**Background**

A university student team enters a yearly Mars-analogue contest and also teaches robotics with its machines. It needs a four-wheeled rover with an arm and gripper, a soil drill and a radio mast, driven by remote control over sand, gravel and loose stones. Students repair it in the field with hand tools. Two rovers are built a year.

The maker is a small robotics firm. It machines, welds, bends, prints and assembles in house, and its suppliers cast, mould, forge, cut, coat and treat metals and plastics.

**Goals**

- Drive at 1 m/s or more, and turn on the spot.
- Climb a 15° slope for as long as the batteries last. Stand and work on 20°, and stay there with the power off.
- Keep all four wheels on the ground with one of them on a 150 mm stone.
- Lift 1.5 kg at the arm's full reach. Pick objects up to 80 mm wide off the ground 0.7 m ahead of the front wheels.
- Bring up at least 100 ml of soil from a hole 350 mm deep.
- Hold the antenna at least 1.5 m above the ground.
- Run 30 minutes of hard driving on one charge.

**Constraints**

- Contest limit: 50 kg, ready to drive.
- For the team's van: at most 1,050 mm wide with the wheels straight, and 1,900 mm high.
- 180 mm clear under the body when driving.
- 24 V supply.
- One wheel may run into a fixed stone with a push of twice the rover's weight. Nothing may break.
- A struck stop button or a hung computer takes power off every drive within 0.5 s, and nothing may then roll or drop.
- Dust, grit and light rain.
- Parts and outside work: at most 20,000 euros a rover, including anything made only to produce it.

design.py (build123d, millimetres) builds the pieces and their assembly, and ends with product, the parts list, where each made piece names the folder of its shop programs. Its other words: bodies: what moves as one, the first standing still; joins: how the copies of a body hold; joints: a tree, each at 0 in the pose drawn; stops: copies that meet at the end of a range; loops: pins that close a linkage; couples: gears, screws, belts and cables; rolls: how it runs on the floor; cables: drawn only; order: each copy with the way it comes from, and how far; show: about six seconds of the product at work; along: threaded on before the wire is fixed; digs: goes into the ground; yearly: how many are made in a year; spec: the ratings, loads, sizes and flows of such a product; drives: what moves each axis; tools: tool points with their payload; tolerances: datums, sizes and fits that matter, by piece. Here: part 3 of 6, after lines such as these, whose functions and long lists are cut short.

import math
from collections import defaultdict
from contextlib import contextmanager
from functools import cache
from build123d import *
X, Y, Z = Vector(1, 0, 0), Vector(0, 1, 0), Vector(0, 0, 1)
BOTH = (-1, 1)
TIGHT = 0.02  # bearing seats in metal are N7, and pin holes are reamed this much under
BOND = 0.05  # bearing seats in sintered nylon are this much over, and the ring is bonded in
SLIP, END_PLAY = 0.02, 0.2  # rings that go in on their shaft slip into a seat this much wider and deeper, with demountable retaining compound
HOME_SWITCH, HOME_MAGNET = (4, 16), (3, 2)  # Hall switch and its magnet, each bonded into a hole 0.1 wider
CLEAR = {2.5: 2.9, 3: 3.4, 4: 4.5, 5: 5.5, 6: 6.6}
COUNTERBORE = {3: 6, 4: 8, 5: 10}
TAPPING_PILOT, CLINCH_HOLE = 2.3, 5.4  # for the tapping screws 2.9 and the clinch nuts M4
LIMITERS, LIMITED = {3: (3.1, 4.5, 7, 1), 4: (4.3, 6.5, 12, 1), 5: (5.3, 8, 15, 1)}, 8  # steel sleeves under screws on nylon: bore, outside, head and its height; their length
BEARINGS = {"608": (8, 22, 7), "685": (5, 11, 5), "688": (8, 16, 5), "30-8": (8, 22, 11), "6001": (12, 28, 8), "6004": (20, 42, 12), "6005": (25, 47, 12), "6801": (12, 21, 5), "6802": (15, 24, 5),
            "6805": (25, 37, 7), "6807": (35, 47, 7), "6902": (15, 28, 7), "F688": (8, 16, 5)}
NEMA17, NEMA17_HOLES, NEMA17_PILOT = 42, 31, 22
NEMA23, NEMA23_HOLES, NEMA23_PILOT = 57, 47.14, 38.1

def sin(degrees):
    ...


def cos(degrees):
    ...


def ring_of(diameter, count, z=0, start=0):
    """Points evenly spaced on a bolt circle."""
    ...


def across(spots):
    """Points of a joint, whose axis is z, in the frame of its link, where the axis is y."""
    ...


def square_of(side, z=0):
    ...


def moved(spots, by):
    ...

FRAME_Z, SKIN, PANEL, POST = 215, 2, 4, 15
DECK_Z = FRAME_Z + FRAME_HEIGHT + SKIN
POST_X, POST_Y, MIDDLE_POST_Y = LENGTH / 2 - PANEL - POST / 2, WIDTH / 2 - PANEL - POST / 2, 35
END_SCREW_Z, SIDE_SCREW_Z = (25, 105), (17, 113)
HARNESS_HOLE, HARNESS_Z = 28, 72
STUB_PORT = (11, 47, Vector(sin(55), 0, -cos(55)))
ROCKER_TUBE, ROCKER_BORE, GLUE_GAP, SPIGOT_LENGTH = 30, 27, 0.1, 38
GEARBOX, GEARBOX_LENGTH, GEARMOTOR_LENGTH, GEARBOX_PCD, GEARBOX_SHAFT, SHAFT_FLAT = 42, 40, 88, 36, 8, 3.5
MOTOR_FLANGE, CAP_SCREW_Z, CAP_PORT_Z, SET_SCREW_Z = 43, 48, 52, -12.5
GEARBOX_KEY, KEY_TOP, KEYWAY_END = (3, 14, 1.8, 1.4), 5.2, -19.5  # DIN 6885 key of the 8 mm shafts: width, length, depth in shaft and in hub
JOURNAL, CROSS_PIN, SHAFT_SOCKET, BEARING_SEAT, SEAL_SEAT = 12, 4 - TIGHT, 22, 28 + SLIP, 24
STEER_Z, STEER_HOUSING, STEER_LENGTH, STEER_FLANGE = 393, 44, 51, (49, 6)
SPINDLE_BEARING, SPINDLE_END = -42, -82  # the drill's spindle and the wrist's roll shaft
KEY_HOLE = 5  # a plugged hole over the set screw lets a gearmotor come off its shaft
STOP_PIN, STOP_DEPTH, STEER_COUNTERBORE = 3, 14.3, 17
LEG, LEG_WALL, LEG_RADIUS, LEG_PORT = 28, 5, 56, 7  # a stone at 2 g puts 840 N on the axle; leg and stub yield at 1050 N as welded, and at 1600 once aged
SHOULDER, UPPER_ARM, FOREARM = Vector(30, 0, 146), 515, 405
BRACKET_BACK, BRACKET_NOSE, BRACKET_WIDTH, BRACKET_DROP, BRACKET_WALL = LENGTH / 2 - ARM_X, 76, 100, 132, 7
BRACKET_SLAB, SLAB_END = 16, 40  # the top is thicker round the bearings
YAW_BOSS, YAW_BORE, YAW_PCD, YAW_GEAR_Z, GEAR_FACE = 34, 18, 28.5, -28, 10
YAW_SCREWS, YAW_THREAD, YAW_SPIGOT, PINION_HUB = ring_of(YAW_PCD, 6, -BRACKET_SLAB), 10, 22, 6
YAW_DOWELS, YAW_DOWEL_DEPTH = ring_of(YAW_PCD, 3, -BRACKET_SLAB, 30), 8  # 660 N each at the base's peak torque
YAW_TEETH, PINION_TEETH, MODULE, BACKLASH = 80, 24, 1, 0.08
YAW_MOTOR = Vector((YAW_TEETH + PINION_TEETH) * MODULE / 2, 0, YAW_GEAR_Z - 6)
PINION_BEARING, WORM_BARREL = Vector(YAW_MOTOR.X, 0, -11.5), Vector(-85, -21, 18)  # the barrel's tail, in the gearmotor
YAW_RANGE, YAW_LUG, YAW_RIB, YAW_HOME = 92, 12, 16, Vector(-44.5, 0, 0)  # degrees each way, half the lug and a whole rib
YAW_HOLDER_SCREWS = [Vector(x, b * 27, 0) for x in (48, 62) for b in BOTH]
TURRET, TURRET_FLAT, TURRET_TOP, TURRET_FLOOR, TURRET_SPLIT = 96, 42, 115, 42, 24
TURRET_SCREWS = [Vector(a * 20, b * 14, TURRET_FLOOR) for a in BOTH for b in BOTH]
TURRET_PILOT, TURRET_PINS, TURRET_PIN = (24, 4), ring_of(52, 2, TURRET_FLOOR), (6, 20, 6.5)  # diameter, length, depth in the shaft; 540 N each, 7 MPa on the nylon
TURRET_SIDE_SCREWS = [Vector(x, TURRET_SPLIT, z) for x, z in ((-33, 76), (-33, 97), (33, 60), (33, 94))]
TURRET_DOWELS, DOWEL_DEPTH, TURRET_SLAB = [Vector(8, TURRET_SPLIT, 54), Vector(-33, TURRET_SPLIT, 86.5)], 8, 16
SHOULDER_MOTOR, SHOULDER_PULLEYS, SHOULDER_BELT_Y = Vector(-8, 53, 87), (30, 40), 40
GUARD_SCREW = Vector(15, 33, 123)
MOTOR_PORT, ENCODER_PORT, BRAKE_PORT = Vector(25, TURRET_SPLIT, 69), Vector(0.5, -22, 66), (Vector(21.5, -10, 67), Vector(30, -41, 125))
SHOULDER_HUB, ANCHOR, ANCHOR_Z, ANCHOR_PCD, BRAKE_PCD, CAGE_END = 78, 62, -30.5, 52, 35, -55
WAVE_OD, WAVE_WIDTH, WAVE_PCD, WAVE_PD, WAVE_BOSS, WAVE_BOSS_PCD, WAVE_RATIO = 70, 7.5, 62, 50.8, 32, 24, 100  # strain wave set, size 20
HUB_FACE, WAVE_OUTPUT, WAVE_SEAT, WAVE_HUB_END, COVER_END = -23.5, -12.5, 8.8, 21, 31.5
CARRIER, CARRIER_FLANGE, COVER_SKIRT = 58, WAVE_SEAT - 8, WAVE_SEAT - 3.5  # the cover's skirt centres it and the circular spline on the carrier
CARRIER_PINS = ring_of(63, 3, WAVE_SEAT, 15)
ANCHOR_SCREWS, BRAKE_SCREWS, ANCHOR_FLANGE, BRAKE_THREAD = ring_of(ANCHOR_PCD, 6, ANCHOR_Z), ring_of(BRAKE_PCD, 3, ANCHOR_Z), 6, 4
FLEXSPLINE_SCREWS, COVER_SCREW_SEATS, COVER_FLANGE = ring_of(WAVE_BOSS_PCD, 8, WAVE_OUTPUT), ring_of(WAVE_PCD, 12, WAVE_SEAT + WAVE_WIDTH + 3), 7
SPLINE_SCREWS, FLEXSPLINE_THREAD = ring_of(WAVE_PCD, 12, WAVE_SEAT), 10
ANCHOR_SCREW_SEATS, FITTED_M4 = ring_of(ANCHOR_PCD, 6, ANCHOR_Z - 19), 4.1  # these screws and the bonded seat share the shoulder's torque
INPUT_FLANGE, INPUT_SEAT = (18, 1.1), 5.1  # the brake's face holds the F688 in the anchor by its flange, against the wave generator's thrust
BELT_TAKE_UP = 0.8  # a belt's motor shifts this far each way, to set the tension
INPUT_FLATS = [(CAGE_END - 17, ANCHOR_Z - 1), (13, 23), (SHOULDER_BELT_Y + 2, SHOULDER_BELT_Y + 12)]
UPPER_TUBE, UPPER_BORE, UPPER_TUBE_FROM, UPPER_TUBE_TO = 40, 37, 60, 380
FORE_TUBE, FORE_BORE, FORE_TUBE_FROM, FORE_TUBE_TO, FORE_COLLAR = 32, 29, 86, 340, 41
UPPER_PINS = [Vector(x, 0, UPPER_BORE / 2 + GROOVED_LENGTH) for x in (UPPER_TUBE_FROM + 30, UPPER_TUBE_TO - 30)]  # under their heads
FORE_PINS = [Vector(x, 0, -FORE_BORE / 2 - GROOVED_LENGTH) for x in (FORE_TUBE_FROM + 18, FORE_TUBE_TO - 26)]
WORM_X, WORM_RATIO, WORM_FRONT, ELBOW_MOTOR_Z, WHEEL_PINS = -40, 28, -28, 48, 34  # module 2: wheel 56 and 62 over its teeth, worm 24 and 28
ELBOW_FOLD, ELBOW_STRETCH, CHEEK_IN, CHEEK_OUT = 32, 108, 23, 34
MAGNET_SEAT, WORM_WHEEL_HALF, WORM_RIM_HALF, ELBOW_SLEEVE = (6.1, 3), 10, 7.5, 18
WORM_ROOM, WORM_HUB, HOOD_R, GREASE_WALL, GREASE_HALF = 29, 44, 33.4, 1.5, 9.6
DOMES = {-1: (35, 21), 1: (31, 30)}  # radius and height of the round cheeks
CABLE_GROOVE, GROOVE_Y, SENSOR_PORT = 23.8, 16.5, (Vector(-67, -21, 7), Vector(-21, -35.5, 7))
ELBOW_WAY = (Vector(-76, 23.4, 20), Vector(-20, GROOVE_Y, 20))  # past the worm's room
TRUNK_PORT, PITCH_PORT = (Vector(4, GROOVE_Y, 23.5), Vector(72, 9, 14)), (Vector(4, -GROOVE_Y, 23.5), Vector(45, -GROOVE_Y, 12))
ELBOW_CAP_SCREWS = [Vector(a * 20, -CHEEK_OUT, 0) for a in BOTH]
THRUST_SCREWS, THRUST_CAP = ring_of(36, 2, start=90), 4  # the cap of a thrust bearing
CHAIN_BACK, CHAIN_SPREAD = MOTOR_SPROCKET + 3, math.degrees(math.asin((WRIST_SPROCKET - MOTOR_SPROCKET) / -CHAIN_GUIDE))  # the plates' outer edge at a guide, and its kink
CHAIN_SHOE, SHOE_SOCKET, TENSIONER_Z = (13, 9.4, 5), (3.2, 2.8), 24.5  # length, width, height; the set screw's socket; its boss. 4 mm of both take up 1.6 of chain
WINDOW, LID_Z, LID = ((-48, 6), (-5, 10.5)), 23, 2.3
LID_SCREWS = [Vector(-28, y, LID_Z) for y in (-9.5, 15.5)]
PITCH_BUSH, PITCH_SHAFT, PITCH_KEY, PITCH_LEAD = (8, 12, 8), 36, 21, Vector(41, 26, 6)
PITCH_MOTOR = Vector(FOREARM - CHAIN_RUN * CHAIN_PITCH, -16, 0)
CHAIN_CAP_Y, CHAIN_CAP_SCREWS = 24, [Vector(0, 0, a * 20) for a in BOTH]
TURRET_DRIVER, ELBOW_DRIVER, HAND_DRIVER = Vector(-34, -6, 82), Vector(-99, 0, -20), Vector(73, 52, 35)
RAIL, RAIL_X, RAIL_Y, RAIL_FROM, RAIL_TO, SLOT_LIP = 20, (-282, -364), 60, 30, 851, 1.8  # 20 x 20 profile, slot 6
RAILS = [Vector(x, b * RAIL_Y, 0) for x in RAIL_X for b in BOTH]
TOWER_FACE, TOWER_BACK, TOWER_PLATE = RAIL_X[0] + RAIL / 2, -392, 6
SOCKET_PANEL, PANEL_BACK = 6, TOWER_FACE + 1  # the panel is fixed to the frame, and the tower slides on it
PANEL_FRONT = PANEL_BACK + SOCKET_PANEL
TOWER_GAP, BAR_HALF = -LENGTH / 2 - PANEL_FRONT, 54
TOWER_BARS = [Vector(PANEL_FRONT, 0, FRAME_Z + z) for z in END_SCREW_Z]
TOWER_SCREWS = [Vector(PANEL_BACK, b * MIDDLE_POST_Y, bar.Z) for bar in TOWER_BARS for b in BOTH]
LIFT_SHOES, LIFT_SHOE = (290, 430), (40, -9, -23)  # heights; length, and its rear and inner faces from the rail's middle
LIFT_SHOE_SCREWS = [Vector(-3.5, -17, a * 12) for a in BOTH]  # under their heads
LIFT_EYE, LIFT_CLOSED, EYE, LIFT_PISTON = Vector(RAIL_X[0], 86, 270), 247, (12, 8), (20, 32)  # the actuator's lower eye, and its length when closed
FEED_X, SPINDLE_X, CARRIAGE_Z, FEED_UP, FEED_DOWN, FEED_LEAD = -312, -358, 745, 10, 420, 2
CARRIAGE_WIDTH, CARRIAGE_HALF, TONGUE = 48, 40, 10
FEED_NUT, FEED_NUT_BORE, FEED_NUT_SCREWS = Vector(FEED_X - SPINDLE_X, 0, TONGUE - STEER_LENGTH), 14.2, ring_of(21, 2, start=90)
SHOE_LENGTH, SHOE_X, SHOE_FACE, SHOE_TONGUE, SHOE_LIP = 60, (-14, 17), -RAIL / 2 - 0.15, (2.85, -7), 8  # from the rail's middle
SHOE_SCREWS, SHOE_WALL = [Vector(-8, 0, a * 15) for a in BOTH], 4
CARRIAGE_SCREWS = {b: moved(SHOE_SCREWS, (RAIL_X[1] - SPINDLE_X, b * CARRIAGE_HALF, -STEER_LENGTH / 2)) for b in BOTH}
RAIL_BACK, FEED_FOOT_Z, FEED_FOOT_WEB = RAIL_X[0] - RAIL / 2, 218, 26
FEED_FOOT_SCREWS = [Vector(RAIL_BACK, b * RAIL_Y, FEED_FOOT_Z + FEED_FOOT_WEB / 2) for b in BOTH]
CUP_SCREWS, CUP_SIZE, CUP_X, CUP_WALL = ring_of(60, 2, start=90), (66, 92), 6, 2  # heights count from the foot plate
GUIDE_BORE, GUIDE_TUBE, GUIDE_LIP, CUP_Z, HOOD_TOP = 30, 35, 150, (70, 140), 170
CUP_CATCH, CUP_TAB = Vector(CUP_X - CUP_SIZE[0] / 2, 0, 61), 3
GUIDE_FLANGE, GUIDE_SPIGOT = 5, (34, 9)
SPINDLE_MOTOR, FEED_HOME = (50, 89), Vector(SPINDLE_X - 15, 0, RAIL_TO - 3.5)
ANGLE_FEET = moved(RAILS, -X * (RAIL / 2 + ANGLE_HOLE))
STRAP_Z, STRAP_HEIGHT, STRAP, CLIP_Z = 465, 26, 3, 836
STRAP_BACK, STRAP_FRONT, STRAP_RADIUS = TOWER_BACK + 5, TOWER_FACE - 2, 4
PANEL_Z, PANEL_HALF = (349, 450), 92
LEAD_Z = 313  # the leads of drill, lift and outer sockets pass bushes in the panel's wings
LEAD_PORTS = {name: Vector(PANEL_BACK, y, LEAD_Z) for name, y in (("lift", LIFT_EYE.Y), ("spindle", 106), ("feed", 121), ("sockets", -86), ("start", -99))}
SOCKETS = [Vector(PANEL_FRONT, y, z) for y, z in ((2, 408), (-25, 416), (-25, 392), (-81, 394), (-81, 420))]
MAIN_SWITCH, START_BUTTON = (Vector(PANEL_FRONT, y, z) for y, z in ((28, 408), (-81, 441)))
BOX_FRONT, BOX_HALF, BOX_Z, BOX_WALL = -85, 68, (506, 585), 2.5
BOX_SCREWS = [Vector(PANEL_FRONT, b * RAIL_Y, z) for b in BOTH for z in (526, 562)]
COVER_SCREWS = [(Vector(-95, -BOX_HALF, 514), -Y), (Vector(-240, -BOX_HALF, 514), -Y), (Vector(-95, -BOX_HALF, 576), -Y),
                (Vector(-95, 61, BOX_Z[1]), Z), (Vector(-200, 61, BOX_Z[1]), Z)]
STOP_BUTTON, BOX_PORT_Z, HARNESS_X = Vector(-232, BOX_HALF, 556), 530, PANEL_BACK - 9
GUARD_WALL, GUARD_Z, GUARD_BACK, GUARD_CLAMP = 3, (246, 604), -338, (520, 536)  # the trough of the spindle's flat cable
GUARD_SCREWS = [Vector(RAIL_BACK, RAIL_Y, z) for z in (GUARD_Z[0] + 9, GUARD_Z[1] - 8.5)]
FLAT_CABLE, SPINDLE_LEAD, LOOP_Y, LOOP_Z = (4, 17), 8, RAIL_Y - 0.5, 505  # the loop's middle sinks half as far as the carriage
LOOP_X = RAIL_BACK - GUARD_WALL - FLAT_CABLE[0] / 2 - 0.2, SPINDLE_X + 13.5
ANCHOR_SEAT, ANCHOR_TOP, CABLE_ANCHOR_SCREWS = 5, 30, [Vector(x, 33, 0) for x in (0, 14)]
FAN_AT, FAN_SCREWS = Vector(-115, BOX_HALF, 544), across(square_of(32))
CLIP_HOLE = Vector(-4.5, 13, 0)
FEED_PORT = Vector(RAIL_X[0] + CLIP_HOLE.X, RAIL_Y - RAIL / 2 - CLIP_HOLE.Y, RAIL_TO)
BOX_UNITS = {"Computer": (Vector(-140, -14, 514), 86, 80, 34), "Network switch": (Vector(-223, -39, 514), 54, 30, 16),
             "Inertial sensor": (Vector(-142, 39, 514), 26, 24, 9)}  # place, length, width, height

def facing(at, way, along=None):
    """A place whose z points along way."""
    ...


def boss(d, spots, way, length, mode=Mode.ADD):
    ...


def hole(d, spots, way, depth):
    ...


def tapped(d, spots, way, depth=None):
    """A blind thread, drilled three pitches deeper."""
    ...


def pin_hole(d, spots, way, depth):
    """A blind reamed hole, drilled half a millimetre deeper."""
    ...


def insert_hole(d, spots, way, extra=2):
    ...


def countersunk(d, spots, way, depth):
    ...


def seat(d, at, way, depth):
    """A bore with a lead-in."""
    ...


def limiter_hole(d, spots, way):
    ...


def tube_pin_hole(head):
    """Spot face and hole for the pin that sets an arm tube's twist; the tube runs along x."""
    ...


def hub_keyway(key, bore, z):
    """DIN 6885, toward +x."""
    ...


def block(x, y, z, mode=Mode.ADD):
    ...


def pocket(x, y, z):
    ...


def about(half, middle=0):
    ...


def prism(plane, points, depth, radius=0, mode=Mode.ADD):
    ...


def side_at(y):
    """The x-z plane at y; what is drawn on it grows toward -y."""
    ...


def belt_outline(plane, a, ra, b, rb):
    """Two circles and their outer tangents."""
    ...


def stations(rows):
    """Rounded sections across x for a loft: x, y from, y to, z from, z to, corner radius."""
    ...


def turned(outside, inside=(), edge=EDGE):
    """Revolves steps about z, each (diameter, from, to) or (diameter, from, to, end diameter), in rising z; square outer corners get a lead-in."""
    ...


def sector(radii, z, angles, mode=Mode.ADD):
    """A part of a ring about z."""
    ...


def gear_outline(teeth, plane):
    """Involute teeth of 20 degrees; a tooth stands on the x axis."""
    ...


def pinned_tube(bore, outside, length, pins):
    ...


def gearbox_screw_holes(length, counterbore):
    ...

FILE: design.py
# ---------------------------------------------------------------- drill

def rail_section():
    slot = [(10, 3), (10 - SLOT_LIP, 3), (10 - SLOT_LIP, 5.5), (6.5, 5.5), (3.9, 2.9)]
    with BuildSketch() as sketch:
        RectangleRounded(RAIL, RAIL, 1.5)
        with PolarLocations(0, 4):
            Polygon(*slot, *[(x, -y) for x, y in slot[::-1]], align=None, mode=Mode.SUBTRACT)
        Circle(2.1, mode=Mode.SUBTRACT)
    return sketch.sketch


def make_tower_rail():
    with BuildPart() as rail:
        extrude(rail_section(), RAIL_TO - RAIL_FROM, dir=Z)
        tapped(5, (0, 0, 0), Z)
        tapped(5, (0, 0, RAIL_TO - RAIL_FROM), -Z)
    return rail.part


def tower_plate():
    prism(Plane.XY, [(x, b * (RAIL_Y + 12)) for x, b in ((TOWER_BACK, -1), (TOWER_FACE + 2, -1), (TOWER_FACE + 2, 1), (TOWER_BACK, 1))], TOWER_PLATE, 5)
    hole(6, RAILS, Z, TOWER_PLATE)


def make_top_plate():
    with BuildPart() as plate:
        tower_plate()
        hole(NEMA17_PILOT + 0.4, (FEED_X, 0, 0), Z, TOWER_PLATE)
        hole(LEG_PORT, FEED_PORT - Z * RAIL_TO, Z, TOWER_PLATE)
        hole(HOME_SWITCH[0] + 0.1, (FEED_HOME.X, 0, 0), Z, TOWER_PLATE)
        hole(CLEAR[3], moved(square_of(NEMA17_HOLES), X * FEED_X), Z, TOWER_PLATE)
    return plate.part


def make_foot_plate():
    """Slotted to the rear, so that the guide tube comes out with the auger, or stays behind with one that is stuck."""
    with BuildPart() as plate:
        tower_plate()
        with BuildSketch():
            with Locations((TOWER_BACK, 0)):
                SlotCenterToCenter(2 * (SPINDLE_X - TOWER_BACK), GUIDE_SPIGOT[0] + 0.6)
        extrude(amount=TOWER_PLATE, mode=Mode.SUBTRACT)
        hole(6, ANGLE_FEET, Z, TOWER_PLATE)
        hole(4, moved(CUP_SCREWS, X * SPINDLE_X), Z, TOWER_PLATE)
        prism(Plane.XY, [(-320, -42), (-284, -42), (-284, 42), (-320, 42)], TOWER_PLATE, 6, Mode.SUBTRACT)
    return plate.part


def make_tower_bar():
    with BuildPart() as bar:
        block((0, TOWER_GAP), about(BAR_HALF), about(RAIL / 2))
        hole(CLEAR[5], [(0, b * MIDDLE_POST_Y, 0) for b in BOTH], X, TOWER_GAP)
    return bar.part


def make_tower_strap():
    back, inner = STRAP_BACK, RAIL_Y + RAIL / 2
    with BuildPart() as strap:
        for grow, mode in ((STRAP, Mode.ADD), (0, Mode.SUBTRACT)):
            with BuildSketch(Plane.XY.offset(-STRAP_HEIGHT / 2)) as sketch:
                Polygon((back - grow, -inner - grow), (STRAP_FRONT, -inner - grow), (STRAP_FRONT, inner + grow), (back - grow, inner + grow), align=None)
                fillet(sketch.vertices().group_by(Axis.X)[0], STRAP_RADIUS + grow)
            extrude(amount=STRAP_HEIGHT, mode=mode)
        hole(CLEAR[5], [(x, -inner - STRAP, 0) for x in RAIL_X], Y, 2 * (inner + STRAP))
    return strap.part


def lift_shoes():
    """Each shoe's place: the middle of its rail, with y toward the rail."""
    return [Pos(RAIL_X[0], b * RAIL_Y, z) * Rot(90 - 90 * b, 0, 0) for z in LIFT_SHOES for b in BOTH]


def panel_threads():
    spots = [(shoe * Location(spot)).position for shoe in lift_shoes() for spot in LIFT_SHOE_SCREWS]
    return {d: [Vector(PANEL_BACK, spot.Y, spot.Z) for spot in places] for d, places in ((4, spots), (5, BOX_SCREWS + [LIFT_EYE]))}


def make_socket_panel():
    """Fixed to the frame: it carries the sockets, the box on two necks, and the shoes and actuator of the tower's lift."""
    (low, high), foot, top = PANEL_Z, TOWER_BARS[0].Z - 12, BOX_SCREWS[1].Z + 10
    neck = about(12, RAIL_Y)

    def wing(out, z):
        return [(BAR_HALF, z - 12), (out + 12, z - 12), (out + 12, z + 12), (BAR_HALF, z + 12)]
    upper = [(BAR_HALF, low), (PANEL_HALF, low), (PANEL_HALF, high), (neck[1], high), (neck[1], top), (neck[0], top), (neck[0], high)]
    left = [(BAR_HALF, foot)] + wing(LIFT_EYE.Y, LIFT_EYE.Z) + wing(LEAD_PORTS["feed"].Y, LEAD_Z) + upper
    right = [(BAR_HALF, foot)] + wing(-LEAD_PORTS["start"].Y, LEAD_Z) + upper
    with BuildPart() as panel:
        prism(Plane.YZ.offset(PANEL_BACK), left + [(-y, z) for y, z in right[::-1]], SOCKET_PANEL, 4)
        prism(Plane.YZ.offset(PANEL_BACK), [(-25, 256), (25, 256), (25, 312), (-25, 312)], SOCKET_PANEL, 10, Mode.SUBTRACT)  # harness
        hole(CLEAR[5], TOWER_SCREWS, X, SOCKET_PANEL)
        for d, spots in panel_threads().items():
            hole(d, spots, X, SOCKET_PANEL)
        for name, port in LEAD_PORTS.items():
            hole(STUB_PORT[0] if name == "spindle" else LEG_PORT, port, X, SOCKET_PANEL)
        hole(12.3, SOCKETS + [MAIN_SWITCH, START_BUTTON], -X, SOCKET_PANEL)
    return panel.part


def make_lift_shoe():
    """Screwed to the panel; a front rail, whose middle is the origin, slides on its tongue."""
    (length, rear, back), face, (half, tip), front = LIFT_SHOE, SHOE_FACE, SHOE_TONGUE, PANEL_BACK - RAIL_X[0]
    with BuildPart() as shoe:
        prism(Plane.XY.offset(-length / 2), [(rear, back), (front, back), (front, face), (half, face), (half, tip), (-half, tip), (-half, face), (rear, face)], length)
        hole(CLEAR[4], LIFT_SHOE_SCREWS, X, front - rear)
        hole(COUNTERBORE[4], LIFT_SHOE_SCREWS, -X, front - rear)
    return shoe.part


def make_carriage():
    with BuildPart() as carriage:
        with BuildSketch():
            RectangleRounded(CARRIAGE_WIDTH, 2 * CARRIAGE_HALF, 3)
        extrude(amount=-STEER_LENGTH)
        with BuildSketch(Plane.XY.offset(-STEER_LENGTH)) as tongue:
            RectangleRounded(CARRIAGE_WIDTH, 2 * CARRIAGE_HALF, 3)
            with Locations((FEED_NUT.X / 2, 0)):
                SlotCenterToCenter(FEED_NUT.X, 32)
            fillet(tongue.vertices().filter_by(lambda v: abs(v.X - CARRIAGE_WIDTH / 2) < 0.1 and abs(v.Y) < 17), 9)
        extrude(amount=TONGUE)
        hole(SEAL_SEAT, (0, 0, 0), -Z, STEER_LENGTH)
        seat(BEARING_SEAT, (0, 0, 0), -Z, END_PLAY - SPINDLE_BEARING)
        hole(KEY_HOLE, (0, 0, SET_SCREW_Z), -X, CARRIAGE_WIDTH / 2)
        gearbox_screw_holes(STEER_LENGTH, STEER_COUNTERBORE)
        hole(FEED_NUT_BORE, FEED_NUT, -Z, TONGUE)
        hole(3, moved(FEED_NUT_SCREWS, FEED_NUT), -Z, TONGUE)
        for b, spots in CARRIAGE_SCREWS.items():
            tapped(4, spots, Y * -b)
        tapped(3, CABLE_ANCHOR_SCREWS, -Z)
    return carriage.part

def make_shoe():
    """Runs on a rear rail, whose middle is the origin: a tongue in its slot and a lip on its front face."""
    back, face, (rear, front), (half, tip) = CARRIAGE_HALF - RAIL_Y, SHOE_FACE, SHOE_X, SHOE_TONGUE
    points = [(rear, back), (front, back), (front, SHOE_LIP), (-face, SHOE_LIP), (-face, face), (half, face), (half, tip), (-half, tip), (-half, face), (rear, face)]
    with BuildPart() as shoe:
        prism(Plane.XY.offset(-SHOE_LENGTH / 2), points, SHOE_LENGTH)
        hole(CLEAR[4], moved(SHOE_SCREWS, Y * back), Y, 10)
        hole(COUNTERBORE[4], moved(SHOE_SCREWS, Y * (back + SHOE_WALL)), Y, 6)
    return shoe.part


def make_bearing_cap():
    with BuildPart() as cap:  # holds the worm's or the feed screw's thrust bearing by its outer ring
        for spot in THRUST_SCREWS:
            extrude(belt_outline(Plane.XY, (0, 0), 15, spot, 6), THRUST_CAP, dir=Z)
        hole(18, (0, 0, 0), Z, THRUST_CAP)
        countersunk(4, THRUST_SCREWS, Z, THRUST_CAP)
    return cap.part


def make_feed_foot():
    """Bridges the front rails, and carries the feed screw's thrust bearing."""
    low, half, web = Vector(FEED_X, 0, FEED_FOOT_Z), RAIL_Y + RAIL / 2, RAIL_BACK - LIMITED
    with BuildPart() as foot:
        prism(Plane.XY.offset(FEED_FOOT_Z), [(FEED_X - 15, -24), (web, -48), (RAIL_BACK, -48), (RAIL_BACK, 48), (web, 48), (FEED_X - 15, 24)], 12)
        block((web, RAIL_BACK), about(half), (FEED_FOOT_Z, FEED_FOOT_Z + FEED_FOOT_WEB))
        hole(18, low, Z, 12)
        seat(22 + BOND, low, Z, 7)
        insert_hole(4, moved(THRUST_SCREWS, low), Z)
        limiter_hole(5, FEED_FOOT_SCREWS, -X)
    return foot.part


def make_cable_guard():
    """The spindle's flat cable rolls in this trough between the left rails, walled off from the feed screw and the auger."""
    (thick, wide), wall, inner = FLAT_CABLE, RAIL_BACK - GUARD_WALL, RAIL_Y - RAIL / 2
    with BuildPart() as guard:
        block((wall, RAIL_BACK), (inner - GUARD_WALL, inner + RAIL), GUARD_Z)
        block((GUARD_BACK, RAIL_BACK), (inner - GUARD_WALL, inner), (GUARD_Z[0], GUARD_CLAMP[1]))
        block((wall - thick - GUARD_WALL, wall), (inner, inner + RAIL), GUARD_CLAMP)  # keeps the bending away from the plug
        pocket(about(thick / 2 + 0.2, LOOP_X[0]), about(wide / 2 + 0.2, LOOP_Y), GUARD_CLAMP)
        hole(CLEAR[5], GUARD_SCREWS, -X, GUARD_WALL)
    return guard.part


def make_cable_anchor():
    """Rides on the carriage; the motor's leads are spliced to the flat cable and potted in it."""
    (thick, wide), x, splice = FLAT_CABLE, LOOP_X[1] - SPINDLE_X, ANCHOR_TOP - 12
    with BuildPart() as anchor:
        block((-4.5, x + 5.5), (27, CARRIAGE_HALF - 0.5), (0, ANCHOR_SEAT))
        block((5, x + 5.5), (CARRIAGE_HALF - 3, RAIL_Y + RAIL / 2 - 0.3), (ANCHOR_SEAT, ANCHOR_TOP))
        pocket(about(thick / 2 + 0.2, x), about(wide / 2 + 0.2, LOOP_Y), (0, splice))
        hole(SPINDLE_LEAD + 0.4, (x, LOOP_Y, splice), Z, ANCHOR_TOP)
        hole(CLEAR[3], CABLE_ANCHOR_SCREWS, Z, ANCHOR_SEAT)
    return anchor.part


def cup_outline(z, wall=0, slotted=False):
    with BuildSketch(Plane.XY.offset(z)) as sketch:
        with Locations((CUP_X, 0)):
            RectangleRounded(CUP_SIZE[0] - 2 * wall, CUP_SIZE[1] - 2 * wall, 14 - wall)
        if slotted:
            with Locations((CUP_SIZE[0] / 2, 0)):
                SlotCenterToCenter(CUP_SIZE[0], GUIDE_TUBE + 1 + 2 * wall, mode=Mode.SUBTRACT)
    return sketch.sketch


def make_guide_tube():
    """Soil rides up the auger in this tube, spills over its lip under the hood, and slides off the cone and the gable into the cup."""
    shelf, eaves, front, half = CUP_Z[0], CUP_Z[1] + 0.5, CUP_X + CUP_SIZE[0] / 2, GUIDE_TUBE / 2 + 3.5
    with BuildPart() as tube:
        extrude(cup_outline(eaves), HOOD_TOP - eaves, dir=Z)
        extrude(cup_outline(eaves, CUP_WALL), HOOD_TOP - eaves - CUP_WALL, dir=Z, mode=Mode.SUBTRACT)
        turned([(GUIDE_SPIGOT[0], -GUIDE_SPIGOT[1], 0), (GUIDE_TUBE + 8, 0, 11, GUIDE_TUBE), (GUIDE_TUBE, 11, eaves), (2 * half, eaves, GUIDE_LIP, GUIDE_BORE + 2)])
        with BuildSketch():
            SlotOverall(2 * CUP_SCREWS[0].Y + 18, GUIDE_TUBE + 10, rotation=90)
        extrude(amount=GUIDE_FLANGE)
        prism(Plane.YZ.offset(12), [(0.5 - half, eaves), (half - 0.5, eaves), (0, eaves + half)], front - 13)
        block((GUIDE_BORE / 2, front - 1), about(2), (shelf, eaves))
        extrude(cup_outline(shelf), 3, dir=-Z)
        block((CUP_CATCH.X, -GUIDE_BORE / 2), about(6), (CUP_CATCH.Z - 6, shelf - 1))
        hole(GUIDE_BORE, (0, 0, HOOD_TOP), -Z, HOOD_TOP + GUIDE_SPIGOT[1])
        hole(CLEAR[4], CUP_SCREWS, Z, GUIDE_FLANGE)
        insert_hole(4, CUP_CATCH, X, 1)
    return tube.part


def make_sample_cup():
    """A drawer of 210 ml that straddles the guide tube, and pulls out to the rear with the auger in place."""
    low, high = CUP_Z
    with BuildPart() as cup:
        extrude(cup_outline(low, slotted=True), high - low, dir=Z)
        extrude(cup_outline(low + CUP_WALL, CUP_WALL, slotted=True), high - low, dir=Z, mode=Mode.SUBTRACT)
        block((CUP_CATCH.X - CUP_TAB, CUP_CATCH.X), about(12), (CUP_CATCH.Z - 8, low + 26))  # tab and grip
        block((CUP_CATCH.X - 14, CUP_CATCH.X), about(12), (low + 23, low + 26))
        hole(CLEAR[4], CUP_CATCH, -X, CUP_TAB)
    return cup.part


def make_cable_clip():
    with BuildPart() as clip:
        block(about(9), (0, 20), about(10))
        fillet(clip.edges().filter_by(Axis.Y), 2)
        hole(CLEAR[5], (0, 0, 4), Y, 5)
        hole(COUNTERBORE[5], (0, 5, 4), Y, 15)
        hole(5, CLIP_HOLE - Z * 10, Z, 20)  # the feed motor's cable
    return clip.part


def make_box_tray():
    low, high = BOX_Z[0], BOX_Z[1] - BOX_WALL
    front, near = BOX_FRONT - BOX_WALL - 0.2, BOX_WALL - BOX_HALF
    with BuildPart() as tray:
        block((PANEL_FRONT, front), (near, BOX_HALF), (low, high))
        pocket((PANEL_FRONT + 5, front), (near, BOX_HALF - 3), (low + 3, high))
        block((PANEL_FRONT, front), (near, near + 10), (low, low + 13))
        block((front - 13, front), (near, near + 10), (low, high))
        block((PANEL_FRONT, front), (BOX_HALF - 12, BOX_HALF), (high - 10, high))
        hole(CLEAR[5], BOX_SCREWS, X, 5)
        hole(22.3, STOP_BUTTON, -Y, 3)
        pocket((PANEL_FRONT, PANEL_FRONT + 5), (-12, 39), about(6, BOX_PORT_Z))  # cables
        for at, length, _, _ in BOX_UNITS.values():
            spots = [Vector(at.X + a * (length / 2 + 4), at.Y, low) for a in BOTH]
            boss(8, spots, Z, at.Z - low)
            hole(TAPPING_PILOT, spots, Z, at.Z - low)
        for at, way in COVER_SCREWS:
            insert_hole(3, at - way * BOX_WALL, -way)
        for k in range(5):  # air comes in under the computer and leaves through the fan
            pocket(about(2.5, -176 + 18 * k), (-48, -24), (low, low + 3))
            pocket(about(2, FAN_AT.X + 6.5 * (k - 2)), (BOX_HALF - 3, BOX_HALF), about(12, FAN_AT.Z))
        hole(CLEAR[3], moved(FAN_SCREWS, FAN_AT), -Y, 3)
    return tray.part


def make_box_cover():
    with BuildPart() as cover:
        block((PANEL_FRONT, BOX_FRONT), about(BOX_HALF), BOX_Z)
        pocket((PANEL_FRONT, BOX_FRONT - BOX_WALL), (BOX_WALL - BOX_HALF, BOX_HALF), (BOX_Z[0], BOX_Z[1] - BOX_WALL))
        for at, way in COVER_SCREWS:
            hole(CLEAR[3], at, -way, BOX_WALL)
    return cover.part


# ---------------------------------------------------------------- arm base and shoulder

def bracket_screws():
    return [Vector(BRACKET_BACK + BRACKET_WALL, b * MIDDLE_POST_Y, FRAME_Z + z - DECK_Z) for b in BOTH for z in END_SCREW_Z]


def make_arm_bracket():
    half = BRACKET_WIDTH / 2
    with BuildPart() as bracket:
        prism(side_at(half), [(BRACKET_BACK, 0), (BRACKET_NOSE, 0), (BRACKET_NOSE, -2), (BRACKET_BACK + BRACKET_WALL, -BRACKET_DROP), (BRACKET_BACK, -BRACKET_DROP)], BRACKET_WIDTH)
        pocket((BRACKET_BACK + BRACKET_WALL, BRACKET_NOSE), about(half - 6), (-BRACKET_DROP, -BRACKET_WALL))
        block((BRACKET_BACK, SLAB_END), about(half), (-BRACKET_SLAB, 0))
        boss(62, (0, 0, 0), Z, YAW_BOSS)  # carries the base's bearings inside the turret
        sector((30, 40), (0, 24), about(YAW_LUG, 180))  # the base's stop
        hole(43.5, (0, 0, -BRACKET_SLAB), Z, YAW_BOSS + BRACKET_SLAB)
        seat(47 + BOND, (0, 0, YAW_BOSS), -Z, 7)
        seat(47 + BOND, (0, 0, -BRACKET_SLAB), Z, 7)
        boss(26, PINION_BEARING, Z, 5)
        seat(16 + BOND, PINION_BEARING, Z, 5)
        hole(13.6, PINION_BEARING, Z, 7)
        hole(HOME_SWITCH[0] + 0.1, YAW_HOME, -Z, BRACKET_SLAB)
        hole(CLEAR[5], bracket_screws(), -X, BRACKET_WALL)
        hole(HARNESS_HOLE + 8, (BRACKET_BACK, 0, FRAME_Z + HARNESS_Z - DECK_Z), X, BRACKET_WALL)
        countersunk(3, YAW_HOLDER_SCREWS, -Z, BRACKET_WALL)
    return bracket.part


def make_yaw_shaft():
    """A spigot centres the gear and a pilot the turret; dowels carry the torque at both ends."""
    end, flange, (pilot, height) = -BRACKET_SLAB - 4, YAW_BOSS + 1, TURRET_PILOT
    with BuildPart() as shaft:
        turned([(YAW_SPIGOT - 0.02, end, -BRACKET_SLAB), (35, -BRACKET_SLAB, YAW_BOSS), (38.5, YAW_BOSS, flange), (64, flange, TURRET_FLOOR), (pilot, TURRET_FLOOR, TURRET_FLOOR + height)],
               [(YAW_BORE, end, TURRET_FLOOR + height)])
        tapped(3, YAW_SCREWS, Z, YAW_THREAD)
        pin_hole(3 - TIGHT, YAW_DOWELS, Z, YAW_DOWEL_DEPTH)
        hole(5, TURRET_SCREWS, -Z, TURRET_FLOOR - flange)
        hole(TURRET_PIN[0] - TIGHT, TURRET_PINS, -Z, TURRET_FLOOR - flange)
    return shaft.part


def make_yaw_gear():
    top = YAW_GEAR_Z + GEAR_FACE
    with BuildPart() as gear:
        extrude(gear_outline(YAW_TEETH, Plane.XY.offset(YAW_GEAR_Z)), GEAR_FACE, dir=Z)
        boss(38.5, (0, 0, top), Z, -BRACKET_SLAB - top)
        hole(YAW_SPIGOT, (0, 0, YAW_GEAR_Z), Z, 2 * GEAR_FACE)
        hole(CLEAR[3], YAW_SCREWS, -Z, 2 * GEAR_FACE)
        hole(3 + SLIP, YAW_DOWELS, -Z, 2 * GEAR_FACE)
    return gear.part


def make_yaw_pinion():
    with BuildPart() as pinion:
        extrude(gear_outline(PINION_TEETH, Plane.XY), GEAR_FACE, dir=Z)
        boss(17, (0, 0, GEAR_FACE), Z, PINION_HUB)
        hole(GEARBOX_SHAFT, (0, 0, 0), Z, GEAR_FACE + PINION_HUB)
        hub_keyway(GEARBOX_KEY, GEARBOX_SHAFT, (0, GEAR_FACE + PINION_HUB))
        hole(3, (0, 0, GEAR_FACE + PINION_HUB / 2), X, 9)
    return pinion.part


def make_yaw_holder():
    x, low = YAW_MOTOR.X, YAW_MOTOR.Z
    with BuildPart() as holder:
        block((x - 22, x + 21), about(22), (low, low + 4))
        block((x - 9, x + 17), about(32), (low, -BRACKET_WALL))
        block((x, x + 21), about(22), (low, -BRACKET_WALL))
        pocket((x - 9, x + 19), about(20), (low + 4, -BRACKET_WALL))
        hole(NEMA17_PILOT + 0.3, YAW_MOTOR, Z, 4)
        countersunk(3, moved(square_of(NEMA17_HOLES, 4), YAW_MOTOR), -Z, 4)
        insert_hole(3, moved(YAW_HOLDER_SCREWS, -Z * BRACKET_WALL), -Z)
    return holder.part


def turret_drum(z0, z1, wall=0, mode=Mode.ADD):
    with BuildSketch(Plane.XY.offset(z0)) as sketch:
        Circle(TURRET / 2 - wall)
        with Locations((TURRET_FLAT - wall + 10, 0)):
            Rectangle(20, TURRET, mode=Mode.SUBTRACT)
    extrude(sketch.sketch, z1 - z0, dir=Z, mode=mode)


def make_turret():
    floor = TURRET_FLOOR + 8
    on_axis = lambda spots: moved(across(spots), SHOULDER)
    with BuildPart() as turret:
        turret_drum(2, TURRET_TOP)
        fillet(turret.edges().group_by(Axis.Z)[-1], 5)
        for z, x0, x1, y0 in ((76, -26, 30, -38), (SHOULDER.Z - 4, 1, 59, CAGE_END + 2)):  # web under the brake's cage
            with BuildSketch(Plane.XY.offset(z)):
                with Locations(((x0 + x1) / 2, (y0 - 26) / 2)):
                    RectangleRounded(x1 - x0, -26 - y0, 5)
        loft()
        boss(64, SHOULDER + Y * ANCHOR_Z, -Y, ANCHOR_Z - CAGE_END)
        boss(ANCHOR + 8, SHOULDER + Y * (ANCHOR_Z + ANCHOR_FLANGE), -Y, ANCHOR_FLANGE + 2.5)  # rim round the anchor
        prism(Plane.XY.offset(TURRET_FLOOR), [(-42, -10), (-56, -66), (20, -84), (20, -30)], 6, 4)  # shelf and duct for the encoder's cable
        block((-4, 12.5), (-78, -66), (TURRET_FLOOR, SHOULDER.Z - 22))
        pocket((-1.5, 10), (-75, -66), (floor, SHOULDER.Z))
        turret_drum(2, TURRET_FLOOR, 4, Mode.SUBTRACT)
        pocket(about(34), (-22, TURRET_SPLIT), (floor, TURRET_TOP))
        block(about(35), (-23, TURRET_SPLIT), (floor, TURRET_FLOOR + TURRET_SLAB))
        boss(12, TURRET_SIDE_SCREWS + TURRET_DOWELS[1:], -Y, 13)
        free = 180 - YAW_LUG - YAW_RANGE
        for angles in ((free - YAW_RIB, free), (-free, YAW_RIB - free)):  # two ribs in the skirt meet the bracket's lug
            sector((33, TURRET / 2 - 3), (2, TURRET_FLOOR), angles)
        boss(6.8, YAW_HOME + Z * 2, Z, 8)
        hole(HOME_MAGNET[0] + 0.1, YAW_HOME + Z * 2, Z, HOME_MAGNET[1])
        pocket(about(TURRET), (TURRET_SPLIT, TURRET), (floor, TURRET_TOP))
        hole(SHOULDER_HUB + 4, SHOULDER + Y * TURRET_SPLIT, -Y, TURRET_SPLIT - ANCHOR_Z - 6)
        seat(ANCHOR + BOND, SHOULDER + Y * (ANCHOR_Z + ANCHOR_FLANGE), -Y, ANCHOR_FLANGE)
        hole(43, SHOULDER + Y * ANCHOR_Z, -Y, 18.5)
        hole(16, SHOULDER + Y * CAGE_END, Y, 8)
        for angle in (-30, 30, 90, 150):
            with Locations(facing(SHOULDER + Y * (ANCHOR_Z - 9.5), (cos(angle), 0, sin(angle)), Y)):
                Box(13, 15, 34, align=(Align.CENTER, Align.CENTER, Align.MIN), mode=Mode.SUBTRACT)
        hole(FITTED_M4, on_axis(ANCHOR_SCREWS), -Y, 20)
        hole(7.6, on_axis(ANCHOR_SCREW_SEATS), -Y, 20)
        hole(4, on_axis(square_of(NEMA17_HOLES, CAGE_END)), Y, 6)
        insert_hole(4, TURRET_SIDE_SCREWS, -Y)
        pin_hole(4 - TIGHT, TURRET_DOWELS, -Y, DOWEL_DEPTH)
        limiter_hole(5, TURRET_SCREWS, Z)
        hole(LIMITERS[5][2] + 0.8, moved(TURRET_SCREWS, Z * LIMITED), Z, TURRET_TOP - TURRET_FLOOR - LIMITED)
        seat(TURRET_PILOT[0] + BOND, (0, 0, TURRET_FLOOR), Z, TURRET_PILOT[1] + 0.5)
        hole(TURRET_PIN[0], TURRET_PINS, Z, TURRET_SLAB)
        hole(YAW_BORE, (0, 0, TURRET_FLOOR), Z, TURRET_SLAB)
        hole(5, ENCODER_PORT, -Y, 30)
        hole(5, BRAKE_PORT[0], BRAKE_PORT[1] - BRAKE_PORT[0], 70)
        hole(7, (TURRET_FLAT, -20, 62), -X, 10)  # drain
    return turret.part


def make_turret_side():
    motor, wall = SHOULDER_MOTOR, SHOULDER_MOTOR.Y - 6
    cheek = GUARD_SCREW.Y
    with BuildPart() as side:
        turret_drum(TURRET_FLOOR + 8.2, TURRET_TOP)
        pocket(about(TURRET), (-TURRET, TURRET_SPLIT), (0, TURRET_TOP))
        block(about(NEMA23 / 2, motor.X), (TURRET_SPLIT, motor.Y), (motor.Z - NEMA23 / 2, TURRET_TOP + 0.5))
        extrude(belt_outline(side_at(cheek), (4, 96), 28, (SHOULDER.X, SHOULDER.Z), 23), cheek - TURRET_SPLIT, dir=-Y)
        extrude(belt_outline(side_at(wall), (motor.X, motor.Z), 14, (SHOULDER.X, SHOULDER.Z), 17), wall - cheek, dir=-Y, mode=Mode.SUBTRACT)
        hole(NEMA23_PILOT + 2 * BELT_TAKE_UP, motor, -Y, 6)
        hole(28, motor, -Y, motor.Y - TURRET_SPLIT)
        hole(33, SHOULDER + Y * TURRET_SPLIT, Y, 9)
        seat(37 + BOND, SHOULDER + Y * TURRET_SPLIT, Y, COVER_END - TURRET_SPLIT)
        hole(CLEAR[4], TURRET_SIDE_SCREWS, Y, 4)
        hole(7.6, moved(TURRET_SIDE_SCREWS, Y * 4), Y, 30)
        pin_hole(4 + SLIP, TURRET_DOWELS, Y, DOWEL_DEPTH + 0.5)
        insert_hole(4, moved(across(square_of(NEMA23_HOLES)), motor), -Y, 1)
        hole(6, MOTOR_PORT, Y, 30)
        insert_hole(3, GUARD_SCREW, -Y)
    return side.part


def make_belt_guard():
    motor, cheek, top = SHOULDER_MOTOR, GUARD_SCREW.Y, SHOULDER_BELT_Y + 14.5
    with BuildPart() as guard:
        for wall, mode in ((0, Mode.ADD), (1.6, Mode.SUBTRACT)):
            extrude(belt_outline(side_at(top - wall), (motor.X, motor.Z), 16 - wall, (SHOULDER.X, SHOULDER.Z), 17.2 - wall), top - wall - cheek, dir=-Y, mode=mode)
        boss(9, GUARD_SCREW, Y, top - cheek)
        pocket((-TURRET, TURRET), (0, top), (0, motor.Z + NEMA23 / 2 + 0.3))
        hole(CLEAR[3], GUARD_SCREW, Y, 3)
        hole(COUNTERBORE[3] + 0.4, GUARD_SCREW + Y * 3, Y, top)
    return guard.part


def make_shoulder_anchor():
    recess, lip = ANCHOR_Z + INPUT_FLANGE[1] + END_PLAY, ANCHOR_Z + INPUT_SEAT
    with BuildPart() as anchor:
        turned([(ANCHOR, ANCHOR_Z, ANCHOR_Z + ANCHOR_FLANGE), (38.5, ANCHOR_Z + ANCHOR_FLANGE, -23), (35, -23, WAVE_OUTPUT - 1), (WAVE_BOSS, WAVE_OUTPUT - 1, WAVE_OUTPUT), (15.98, WAVE_OUTPUT, WAVE_OUTPUT + 2)],
               [(INPUT_FLANGE[0] + 0.2, ANCHOR_Z, recess), (16 - TIGHT / 2, recess, lip), (13.6, lip, ANCHOR_Z + 6), (12, ANCHOR_Z + 6, WAVE_OUTPUT + 2)])
        hole(4, ANCHOR_SCREWS, Z, ANCHOR_FLANGE)
        tapped(5, FLEXSPLINE_SCREWS, -Z, FLEXSPLINE_THREAD)
        tapped(3, BRAKE_SCREWS, Z, BRAKE_THREAD)
    return anchor.part


def make_shoulder_cover():
    start = WAVE_SEAT + WAVE_WIDTH
    with BuildPart() as cover:
        turned([(SHOULDER_HUB, COVER_SKIRT, start + COVER_FLANGE), (28.5, start + COVER_FLANGE, COVER_END - 7), (25, COVER_END - 7, COVER_END)],
               [(WAVE_OD + SLIP, COVER_SKIRT, start), (WAVE_PD + 2, start, start + 1), (23, start + 1, WAVE_HUB_END + 1), (16 - TIGHT / 2, WAVE_HUB_END + 1, COVER_END - 1), (14, COVER_END - 1, COVER_END)])
        hole(CLEAR[3], COVER_SCREW_SEATS, -Z, COVER_FLANGE)
        hole(COUNTERBORE[3], COVER_SCREW_SEATS, Z, COVER_FLANGE)
    return cover.part


def make_spline_carrier():
    """Holds the output bearing and the circular spline on one axis, inside the printed hub."""
    bearing_end = HUB_FACE + 7.5
    with BuildPart() as carrier:
        turned([(CARRIER, HUB_FACE, CARRIER_FLANGE), (WAVE_OD, CARRIER_FLANGE, WAVE_SEAT)],
               [(47 - TIGHT, HUB_FACE, bearing_end), (43.5, bearing_end, WAVE_OUTPUT - 1), (53, WAVE_OUTPUT - 1, WAVE_SEAT)])
        hole(3, SPLINE_SCREWS, -Z, WAVE_SEAT - CARRIER_FLANGE)
        hole(3 - TIGHT, CARRIER_PINS, -Z, WAVE_SEAT - CARRIER_FLANGE)
    return carrier.part


def make_input_shaft():
    with BuildPart() as shaft:
        turned([(8, CAGE_END - 17, ANCHOR_Z + 5), (10, ANCHOR_Z + 5, WAVE_SEAT), (8, WAVE_SEAT, SHOULDER_BELT_Y + 12)])
        for run in INPUT_FLATS:
            pocket((SHAFT_FLAT, 5), about(4), run)
    return shaft.part


def make_shoulder_hub():
    far = COVER_SKIRT - 0.2
    with BuildPart() as hub:
        loft(stations([(10, -22, 15, -35, 35, 6), (42, -23, 21, -26, 26, 14), (64, -24, 24, -24, 24, 23)]))
        boss(50, (62, 0, 0), X, 38)
        boss(SHOULDER_HUB, Y * HUB_FACE, Y, far - HUB_FACE)
        hole(SHOULDER_HUB + 1, (0, far, 0), Y, 20)
        seat(WAVE_OD + 0.6, (0, far, 0), -Y, far - CARRIER_FLANGE)
        seat(CARRIER + BOND, Y * CARRIER_FLANGE, -Y, CARRIER_FLANGE - HUB_FACE)
        pin_hole(3, across(CARRIER_PINS), -Y, 17)
        tube_pin_hole(UPPER_PINS[0])
        seat(UPPER_TUBE + 2 * GLUE_GAP, (100, 0, 0), -X, 100 - UPPER_TUBE_FROM)
        hole(30, (UPPER_TUBE_FROM, 0, 0), -X, 18)
        hole(12, (58, 0, 4), Vector(-1, 0, 1.5), 45)  # cable
    return hub.part


# ---------------------------------------------------------------- elbow and forearm

def make_upper_tube():
    return pinned_tube(UPPER_BORE, UPPER_TUBE, UPPER_TUBE_TO - UPPER_TUBE_FROM, [(pin.X - UPPER_TUBE_FROM, X) for pin in UPPER_PINS])


def make_forearm_tube():
    return pinned_tube(FORE_BORE, FORE_TUBE, FORE_TUBE_TO - FORE_TUBE_FROM, [(pin.X - FORE_TUBE_FROM, -X) for pin in FORE_PINS])


def make_cable_duct():
    """Keeps the gripper's cable off the chain in the forearm."""
    with BuildPart() as duct:
        for wall, mode in ((0, Mode.ADD), (1.2, Mode.SUBTRACT)):
            with BuildSketch(Plane.YZ.offset(FORE_TUBE_FROM + 30)):
                Circle(FORE_BORE / 2 - GLUE_GAP - wall)
                with Locations((4.8 + wall, 0)):
                    Rectangle(FORE_BORE, FORE_BORE, align=(Align.MAX, Align.CENTER), mode=Mode.SUBTRACT)
            extrude(amount=FORE_TUBE_TO - FORE_TUBE_FROM - 40, mode=mode)
    return duct.part


def elbow_dome(radius, height):
    with BuildSketch(Plane.XZ) as sketch:
        with BuildLine():
            EllipticalCenterArc((6, 0), radius - 6, height)
            Polyline((6, height), (0, height), (0, 0), (radius, 0))
        make_face()
    return revolve(sketch.sketch, Axis.Z, mode=Mode.PRIVATE)


def elbow_way(b):
    return [Vector(spot.X, b * spot.Y, spot.Z) for spot in ELBOW_WAY]


def make_grease_case():
    """One half of the case round the worm wheel. Both are sealed into the housing, whose worm room they close."""
    with BuildPart() as case:
        turned([(2 * HOOD_R, 0, GREASE_HALF)], [(2 * (HOOD_R - GREASE_WALL), 0, GREASE_HALF - GREASE_WALL), (WORM_HUB + 0.6, GREASE_HALF - GREASE_WALL, GREASE_HALF)], edge=0)
        hole(WORM_ROOM, (WORM_X, -17, 0), Y, 34)
    return case.part


def make_elbow_housing():
    tube_end, worm = UPPER_TUBE_TO - UPPER_ARM, X * WORM_X
    with BuildPart() as housing:
        loft(stations([(tube_end - 2, -24, 24, -24, 24, 23), (-121, -CHEEK_OUT, CHEEK_OUT, WORM_FRONT, 28, 7), (-100, -CHEEK_OUT, CHEEK_OUT, WORM_FRONT, 34, 6),
                       (-5, -CHEEK_OUT, CHEEK_OUT, WORM_FRONT, 30, 6)]), ruled=True)
        boss(50, (tube_end - 40, 0, 0), X, 42)
        for b, sizes in DOMES.items():
            add(facing((0, b * CHEEK_IN, 0), Y * b, -X) * elbow_dome(*sizes))
            hole(90, (0, b * CHEEK_OUT, 0), Y * b, 30)
        prism(Plane.XY.offset(20), [(WORM_X + a * 22, b * 22) for a, b in ((-1, -1), (1, -1), (1, 1), (-1, 1))], ELBOW_MOTOR_Z - 20, 3)
        hole(57.4, (0, -CHEEK_IN, 0), Y, 2 * CHEEK_IN)  # room for the forearm
        hole(2 * (HOOD_R + GLUE_GAP), (0, -GREASE_HALF - GLUE_GAP, 0), Y, 2 * (GREASE_HALF + GLUE_GAP))
        prism(side_at(CHEEK_IN), [(-20, -50), (-20, 0), (-17, 29.5), (-13, 32), (-13, 60), (50, 60), (50, -50)], 2 * CHEEK_IN, mode=Mode.SUBTRACT)
        hole(21.5, (0, -CHEEK_OUT, 0), Y, 2 * CHEEK_OUT)
        for b in BOTH:
            seat(24 + BOND, (0, b * CHEEK_OUT, 0), Y * -b, CHEEK_OUT - CHEEK_IN - 2)
        insert_hole(3, ELBOW_CAP_SCREWS, Y)
        hole(18, worm + Z * WORM_FRONT, Z, 20)
        seat(22 + BOND, worm + Z * WORM_FRONT, Z, BEARINGS["30-8"][2])
        hole(WORM_ROOM, worm + Z * (WORM_FRONT + 13), Z, 46)
        seat(36.4, worm + Z * ELBOW_MOTOR_Z, -Z, 22.5)
        insert_hole(3, moved(square_of(NEMA17_HOLES, ELBOW_MOTOR_Z), worm), -Z)
        insert_hole(4, moved(THRUST_SCREWS, worm + Z * WORM_FRONT), Z)
        seat(UPPER_TUBE + 2 * GLUE_GAP, (tube_end - 40, 0, 0), X, 40)
        hole(34, (tube_end, 0, 0), X, 30)
        pocket((-116, WORM_X - 24), about(26.5), (ELBOW_DRIVER.Z, 40))  # room for the driver and the cables' slack, open to the back
        prism(side_at(-20), [(-112, -6), (-112, -19), (-88, -19)], 20, 2, Mode.SUBTRACT)
        for b in BOTH:
            start, end = elbow_way(b)
            hole(6.4, start + (end - start) * 0.18, end - start, 52)
        tube_pin_hole(UPPER_PINS[1] - X * UPPER_ARM)
        hole(4, SENSOR_PORT[0], SENSOR_PORT[1] - SENSOR_PORT[0], 53)
    return housing.part


def make_elbow_cap():
    with BuildPart() as cap:
        add(Pos(0, 0, CHEEK_IN - CHEEK_OUT) * elbow_dome(*DOMES[-1]))
        hole(90, (0, 0, 0), -Z, 20)
        pocket(about(8.2), about(8.2), (0, 3))
        pocket((-30, 0), about(2, SENSOR_PORT[1].Z), (0, 3))  # cable
        spots = [(spot.X, 0, 0) for spot in ELBOW_CAP_SCREWS]
        hole(CLEAR[3], spots, Z, 3)
        hole(COUNTERBORE[3] + 0.4, moved(spots, Z * 3), Z, 10)
    return cap.part


def make_elbow_shaft():
    head, end = -CHEEK_IN - 7, CHEEK_IN + 6.5
    with BuildPart() as shaft:  # it ends short, so that its screw clamps both inner rings, the sleeves and the worm wheel
        turned([(17.5, head - 2, head), (15, head, end)], [(MAGNET_SEAT[0], head - 2, head - 2 + MAGNET_SEAT[1]), (0, head - 2 + MAGNET_SEAT[1], end)])
        tapped(5, (0, 0, end), -Z)
    return shaft.part


def make_elbow_sleeve():
    length = CHEEK_IN + 2 - WORM_WHEEL_HALF
    with BuildPart() as sleeve:
        turned([(ELBOW_SLEEVE - 0.02, 0, length)], [(15.02, 0, length)], edge=0.3)
    return sleeve.part


def chain_cap_outline(y, grow=0):
    with BuildSketch(side_at(y)) as sketch:
        for a in BOTH:
            add(belt_outline(Plane.XY, (0, 0), 18 + grow, (0, a * CHAIN_CAP_SCREWS[1].Z), 5 + grow))
    return sketch.sketch

def make_forearm_root():
    half, neck, motor = CHEEK_IN - 0.5, FORE_COLLAR / 2 - 1, PITCH_MOTOR
    sprocket = X * motor.X
    with BuildPart() as root:
        loft(stations([(2, -36, 34, -14, 34, 14), (40, -35, 36, -22, 33, 17), (68, -29, 30, -25, 28, 20), (FORE_TUBE_FROM + 14, -neck, neck, -neck, neck, neck - 0.5)]))
        for b, (radius, _) in DOMES.items():
            hole(2 * radius + 1.6, (0, b * half, 0), Y * b, 20)
        boss(FORE_COLLAR, (FORE_TUBE_FROM, 0, 0), X, 24)
        with BuildSketch(side_at(half)):  # hood over the worm wheel
            Circle(HOOD_R)
            Polygon((0, 0), (60 * cos(100), 60 * sin(100)), (60, 60), (60, 0), align=None, mode=Mode.INTERSECT)
            Circle(27)
        extrude(amount=2 * half)
        boss(39, sprocket - Y * 10, -Y, 42)  # cage round the wrist motor's gearbox
        extrude(chain_cap_outline(CHAIN_CAP_Y).moved(Location(sprocket)), 14, dir=-Y)
        extrude(chain_cap_outline(CHAIN_CAP_Y, 0.3).moved(Location(sprocket)), 14, dir=Y, mode=Mode.SUBTRACT)
        with BuildSketch(side_at(40)):  # clears the elbow housing when the arm folds
            Polygon((24, 9), (40, 0.5), (70, -44), (0, -44), (0, 0), align=None)
            Circle(27, mode=Mode.SUBTRACT)
        extrude(amount=80, mode=Mode.SUBTRACT)
        for b in BOTH:  # the cables wind on in two grooves under the hood
            with BuildSketch(side_at(b * GROOVE_Y + 3.5)):
                Circle(CABLE_GROOVE + 3.6)
                Circle(CABLE_GROOVE - 3, mode=Mode.SUBTRACT)
                Polygon((0, 0), (0, -60), (60, -60), (60, 60), (30, 60), align=None, mode=Mode.SUBTRACT)
            extrude(amount=7, mode=Mode.SUBTRACT)
        hole(2 * HOOD_R + 1.6, (0, -WORM_WHEEL_HALF - 0.2, 0), Y, 2 * WORM_WHEEL_HALF + 0.4)
        for b in BOTH:
            seat(ELBOW_SLEEVE, (0, b * half, 0), Y * -b, half)
        hole(5, across(ring_of(WHEEL_PINS, 3, -half)), Y, 2 * half)
        seat(32.4, sprocket - Y * 52, Y, 52 + motor.Y)
        hole(PITCH_BUSH[1] + BOND, motor, Y, 9)
        hole(32, sprocket - Y * 7, Y, CHAIN_CAP_Y + 7)
        spots = moved(across(ring_of(24, 4, start=45)), motor)
        hole(CLEAR[3], spots, Y, 9)
        hole(COUNTERBORE[3], moved(spots, Y * 6), Y, 4)
        for angle in (-30, 30, 90):
            with Locations(facing(sprocket - Y * 37, (cos(angle), 0, sin(angle)), Y)):
                Box(18, 11, 22, align=(Align.CENTER, Align.CENTER, Align.MIN), mode=Mode.SUBTRACT)
        seat(FORE_TUBE + 2 * GLUE_GAP, (FORE_TUBE_FROM + 24, 0, 0), -X, 24)
        pocket((motor.X, FORE_TUBE_FROM + 1), (-5, 5), about(14.5))
        pocket((motor.X, FORE_TUBE_FROM + 1), (0, 12.5), about(9))
        hole(6.6, TRUNK_PORT[0], TRUNK_PORT[1] - TRUNK_PORT[0], 70)
        hole(9, TRUNK_PORT[1] - X * 4, Vector(1, 0, -0.35), 19)
        hole(5.4, PITCH_PORT[0], PITCH_PORT[1] - PITCH_PORT[0], 40)
        pocket((32, PITCH_PORT[1].X + 2.5), (-40, 2.6 - GROOVE_Y), (PITCH_PORT[1].Z - 2.5, PITCH_PORT[1].Z + 6.5))
        hole(3, PITCH_LEAD, -Y, 70)
        pocket((PITCH_LEAD.X - 1.5, motor.X - 16.4), (17, 40), about(1.5, PITCH_LEAD.Z))
        tube_pin_hole(FORE_PINS[0])
        insert_hole(3, moved(CHAIN_CAP_SCREWS, sprocket + Y * CHAIN_CAP_Y), -Y)
    return root.part


def make_chain_cap():
    with BuildPart() as cap:
        extrude(chain_cap_outline(CHAIN_CAP_Y + 3), 3, dir=-Y)
        boss(31.8, (0, CHAIN_CAP_Y, 0), -Y, 4)
        boss(22, (0, CHAIN_CAP_Y, 0), -Y, 9)
        seat(16 + BOND, (0, CHAIN_CAP_Y - 9, 0), Y, 5)
        hole(13.6, (0, CHAIN_CAP_Y - 9, 0), Y, 10)
        pocket(about(8.2), (CHAIN_CAP_Y + 1, CHAIN_CAP_Y + 3), about(8.2))  # the angle sensor is potted in here
        pocket((-20, 0), (CHAIN_CAP_Y + 1, CHAIN_CAP_Y + 3), about(1.3, PITCH_LEAD.Z))
        hole(CLEAR[3], moved(CHAIN_CAP_SCREWS, Y * CHAIN_CAP_Y), Y, 3)
    return cap.part


# ---------------------------------------------------------------- wrist and gripper

def lid_outline(grow=0):
    (rear, front), (near, far) = WINDOW
    with BuildSketch(Plane.XY.offset(LID_Z)) as sketch:
        with Locations(((rear + front) / 2, (near + far) / 2)):
            RectangleRounded(front - rear + 5 + 2 * grow, far - near + 5 + 2 * grow, 2.5 + grow)
        with Locations(*[(spot.X, spot.Y) for spot in LID_SCREWS]):
            Circle(4.6 + grow)
    return sketch.sketch


def make_chain_lid():
    """Shuts the window over the wrist's chain and sprocket."""
    with BuildPart() as lid:
        extrude(lid_outline(), LID, dir=Z)
        countersunk(3, moved(LID_SCREWS, Z * LID), -Z, LID)
    return lid.part


def chain_shoe_points():
    length, _, height = CHAIN_SHOE
    kink = -CHAIN_BACK * math.tan(math.radians(CHAIN_SPREAD / 2))
    rise = (length / 2 - kink) * math.tan(math.radians(CHAIN_SPREAD))
    return [(-length / 2, 0.5), (1.5 - length / 2, 0), (kink, 0), (length / 2, rise), (length / 2, height), (-length / 2, height)]


def make_chain_shoe():
    """Leads a strand round its kink; a set screw pushes it in from outside, and so tensions the chain."""
    _, width, height = CHAIN_SHOE
    with BuildPart() as shoe:
        prism(side_at(width / 2), chain_shoe_points(), width)
        hole(SHOE_SOCKET[0], (0, 0, height), -Z, SHOE_SOCKET[1])
    return shoe.part
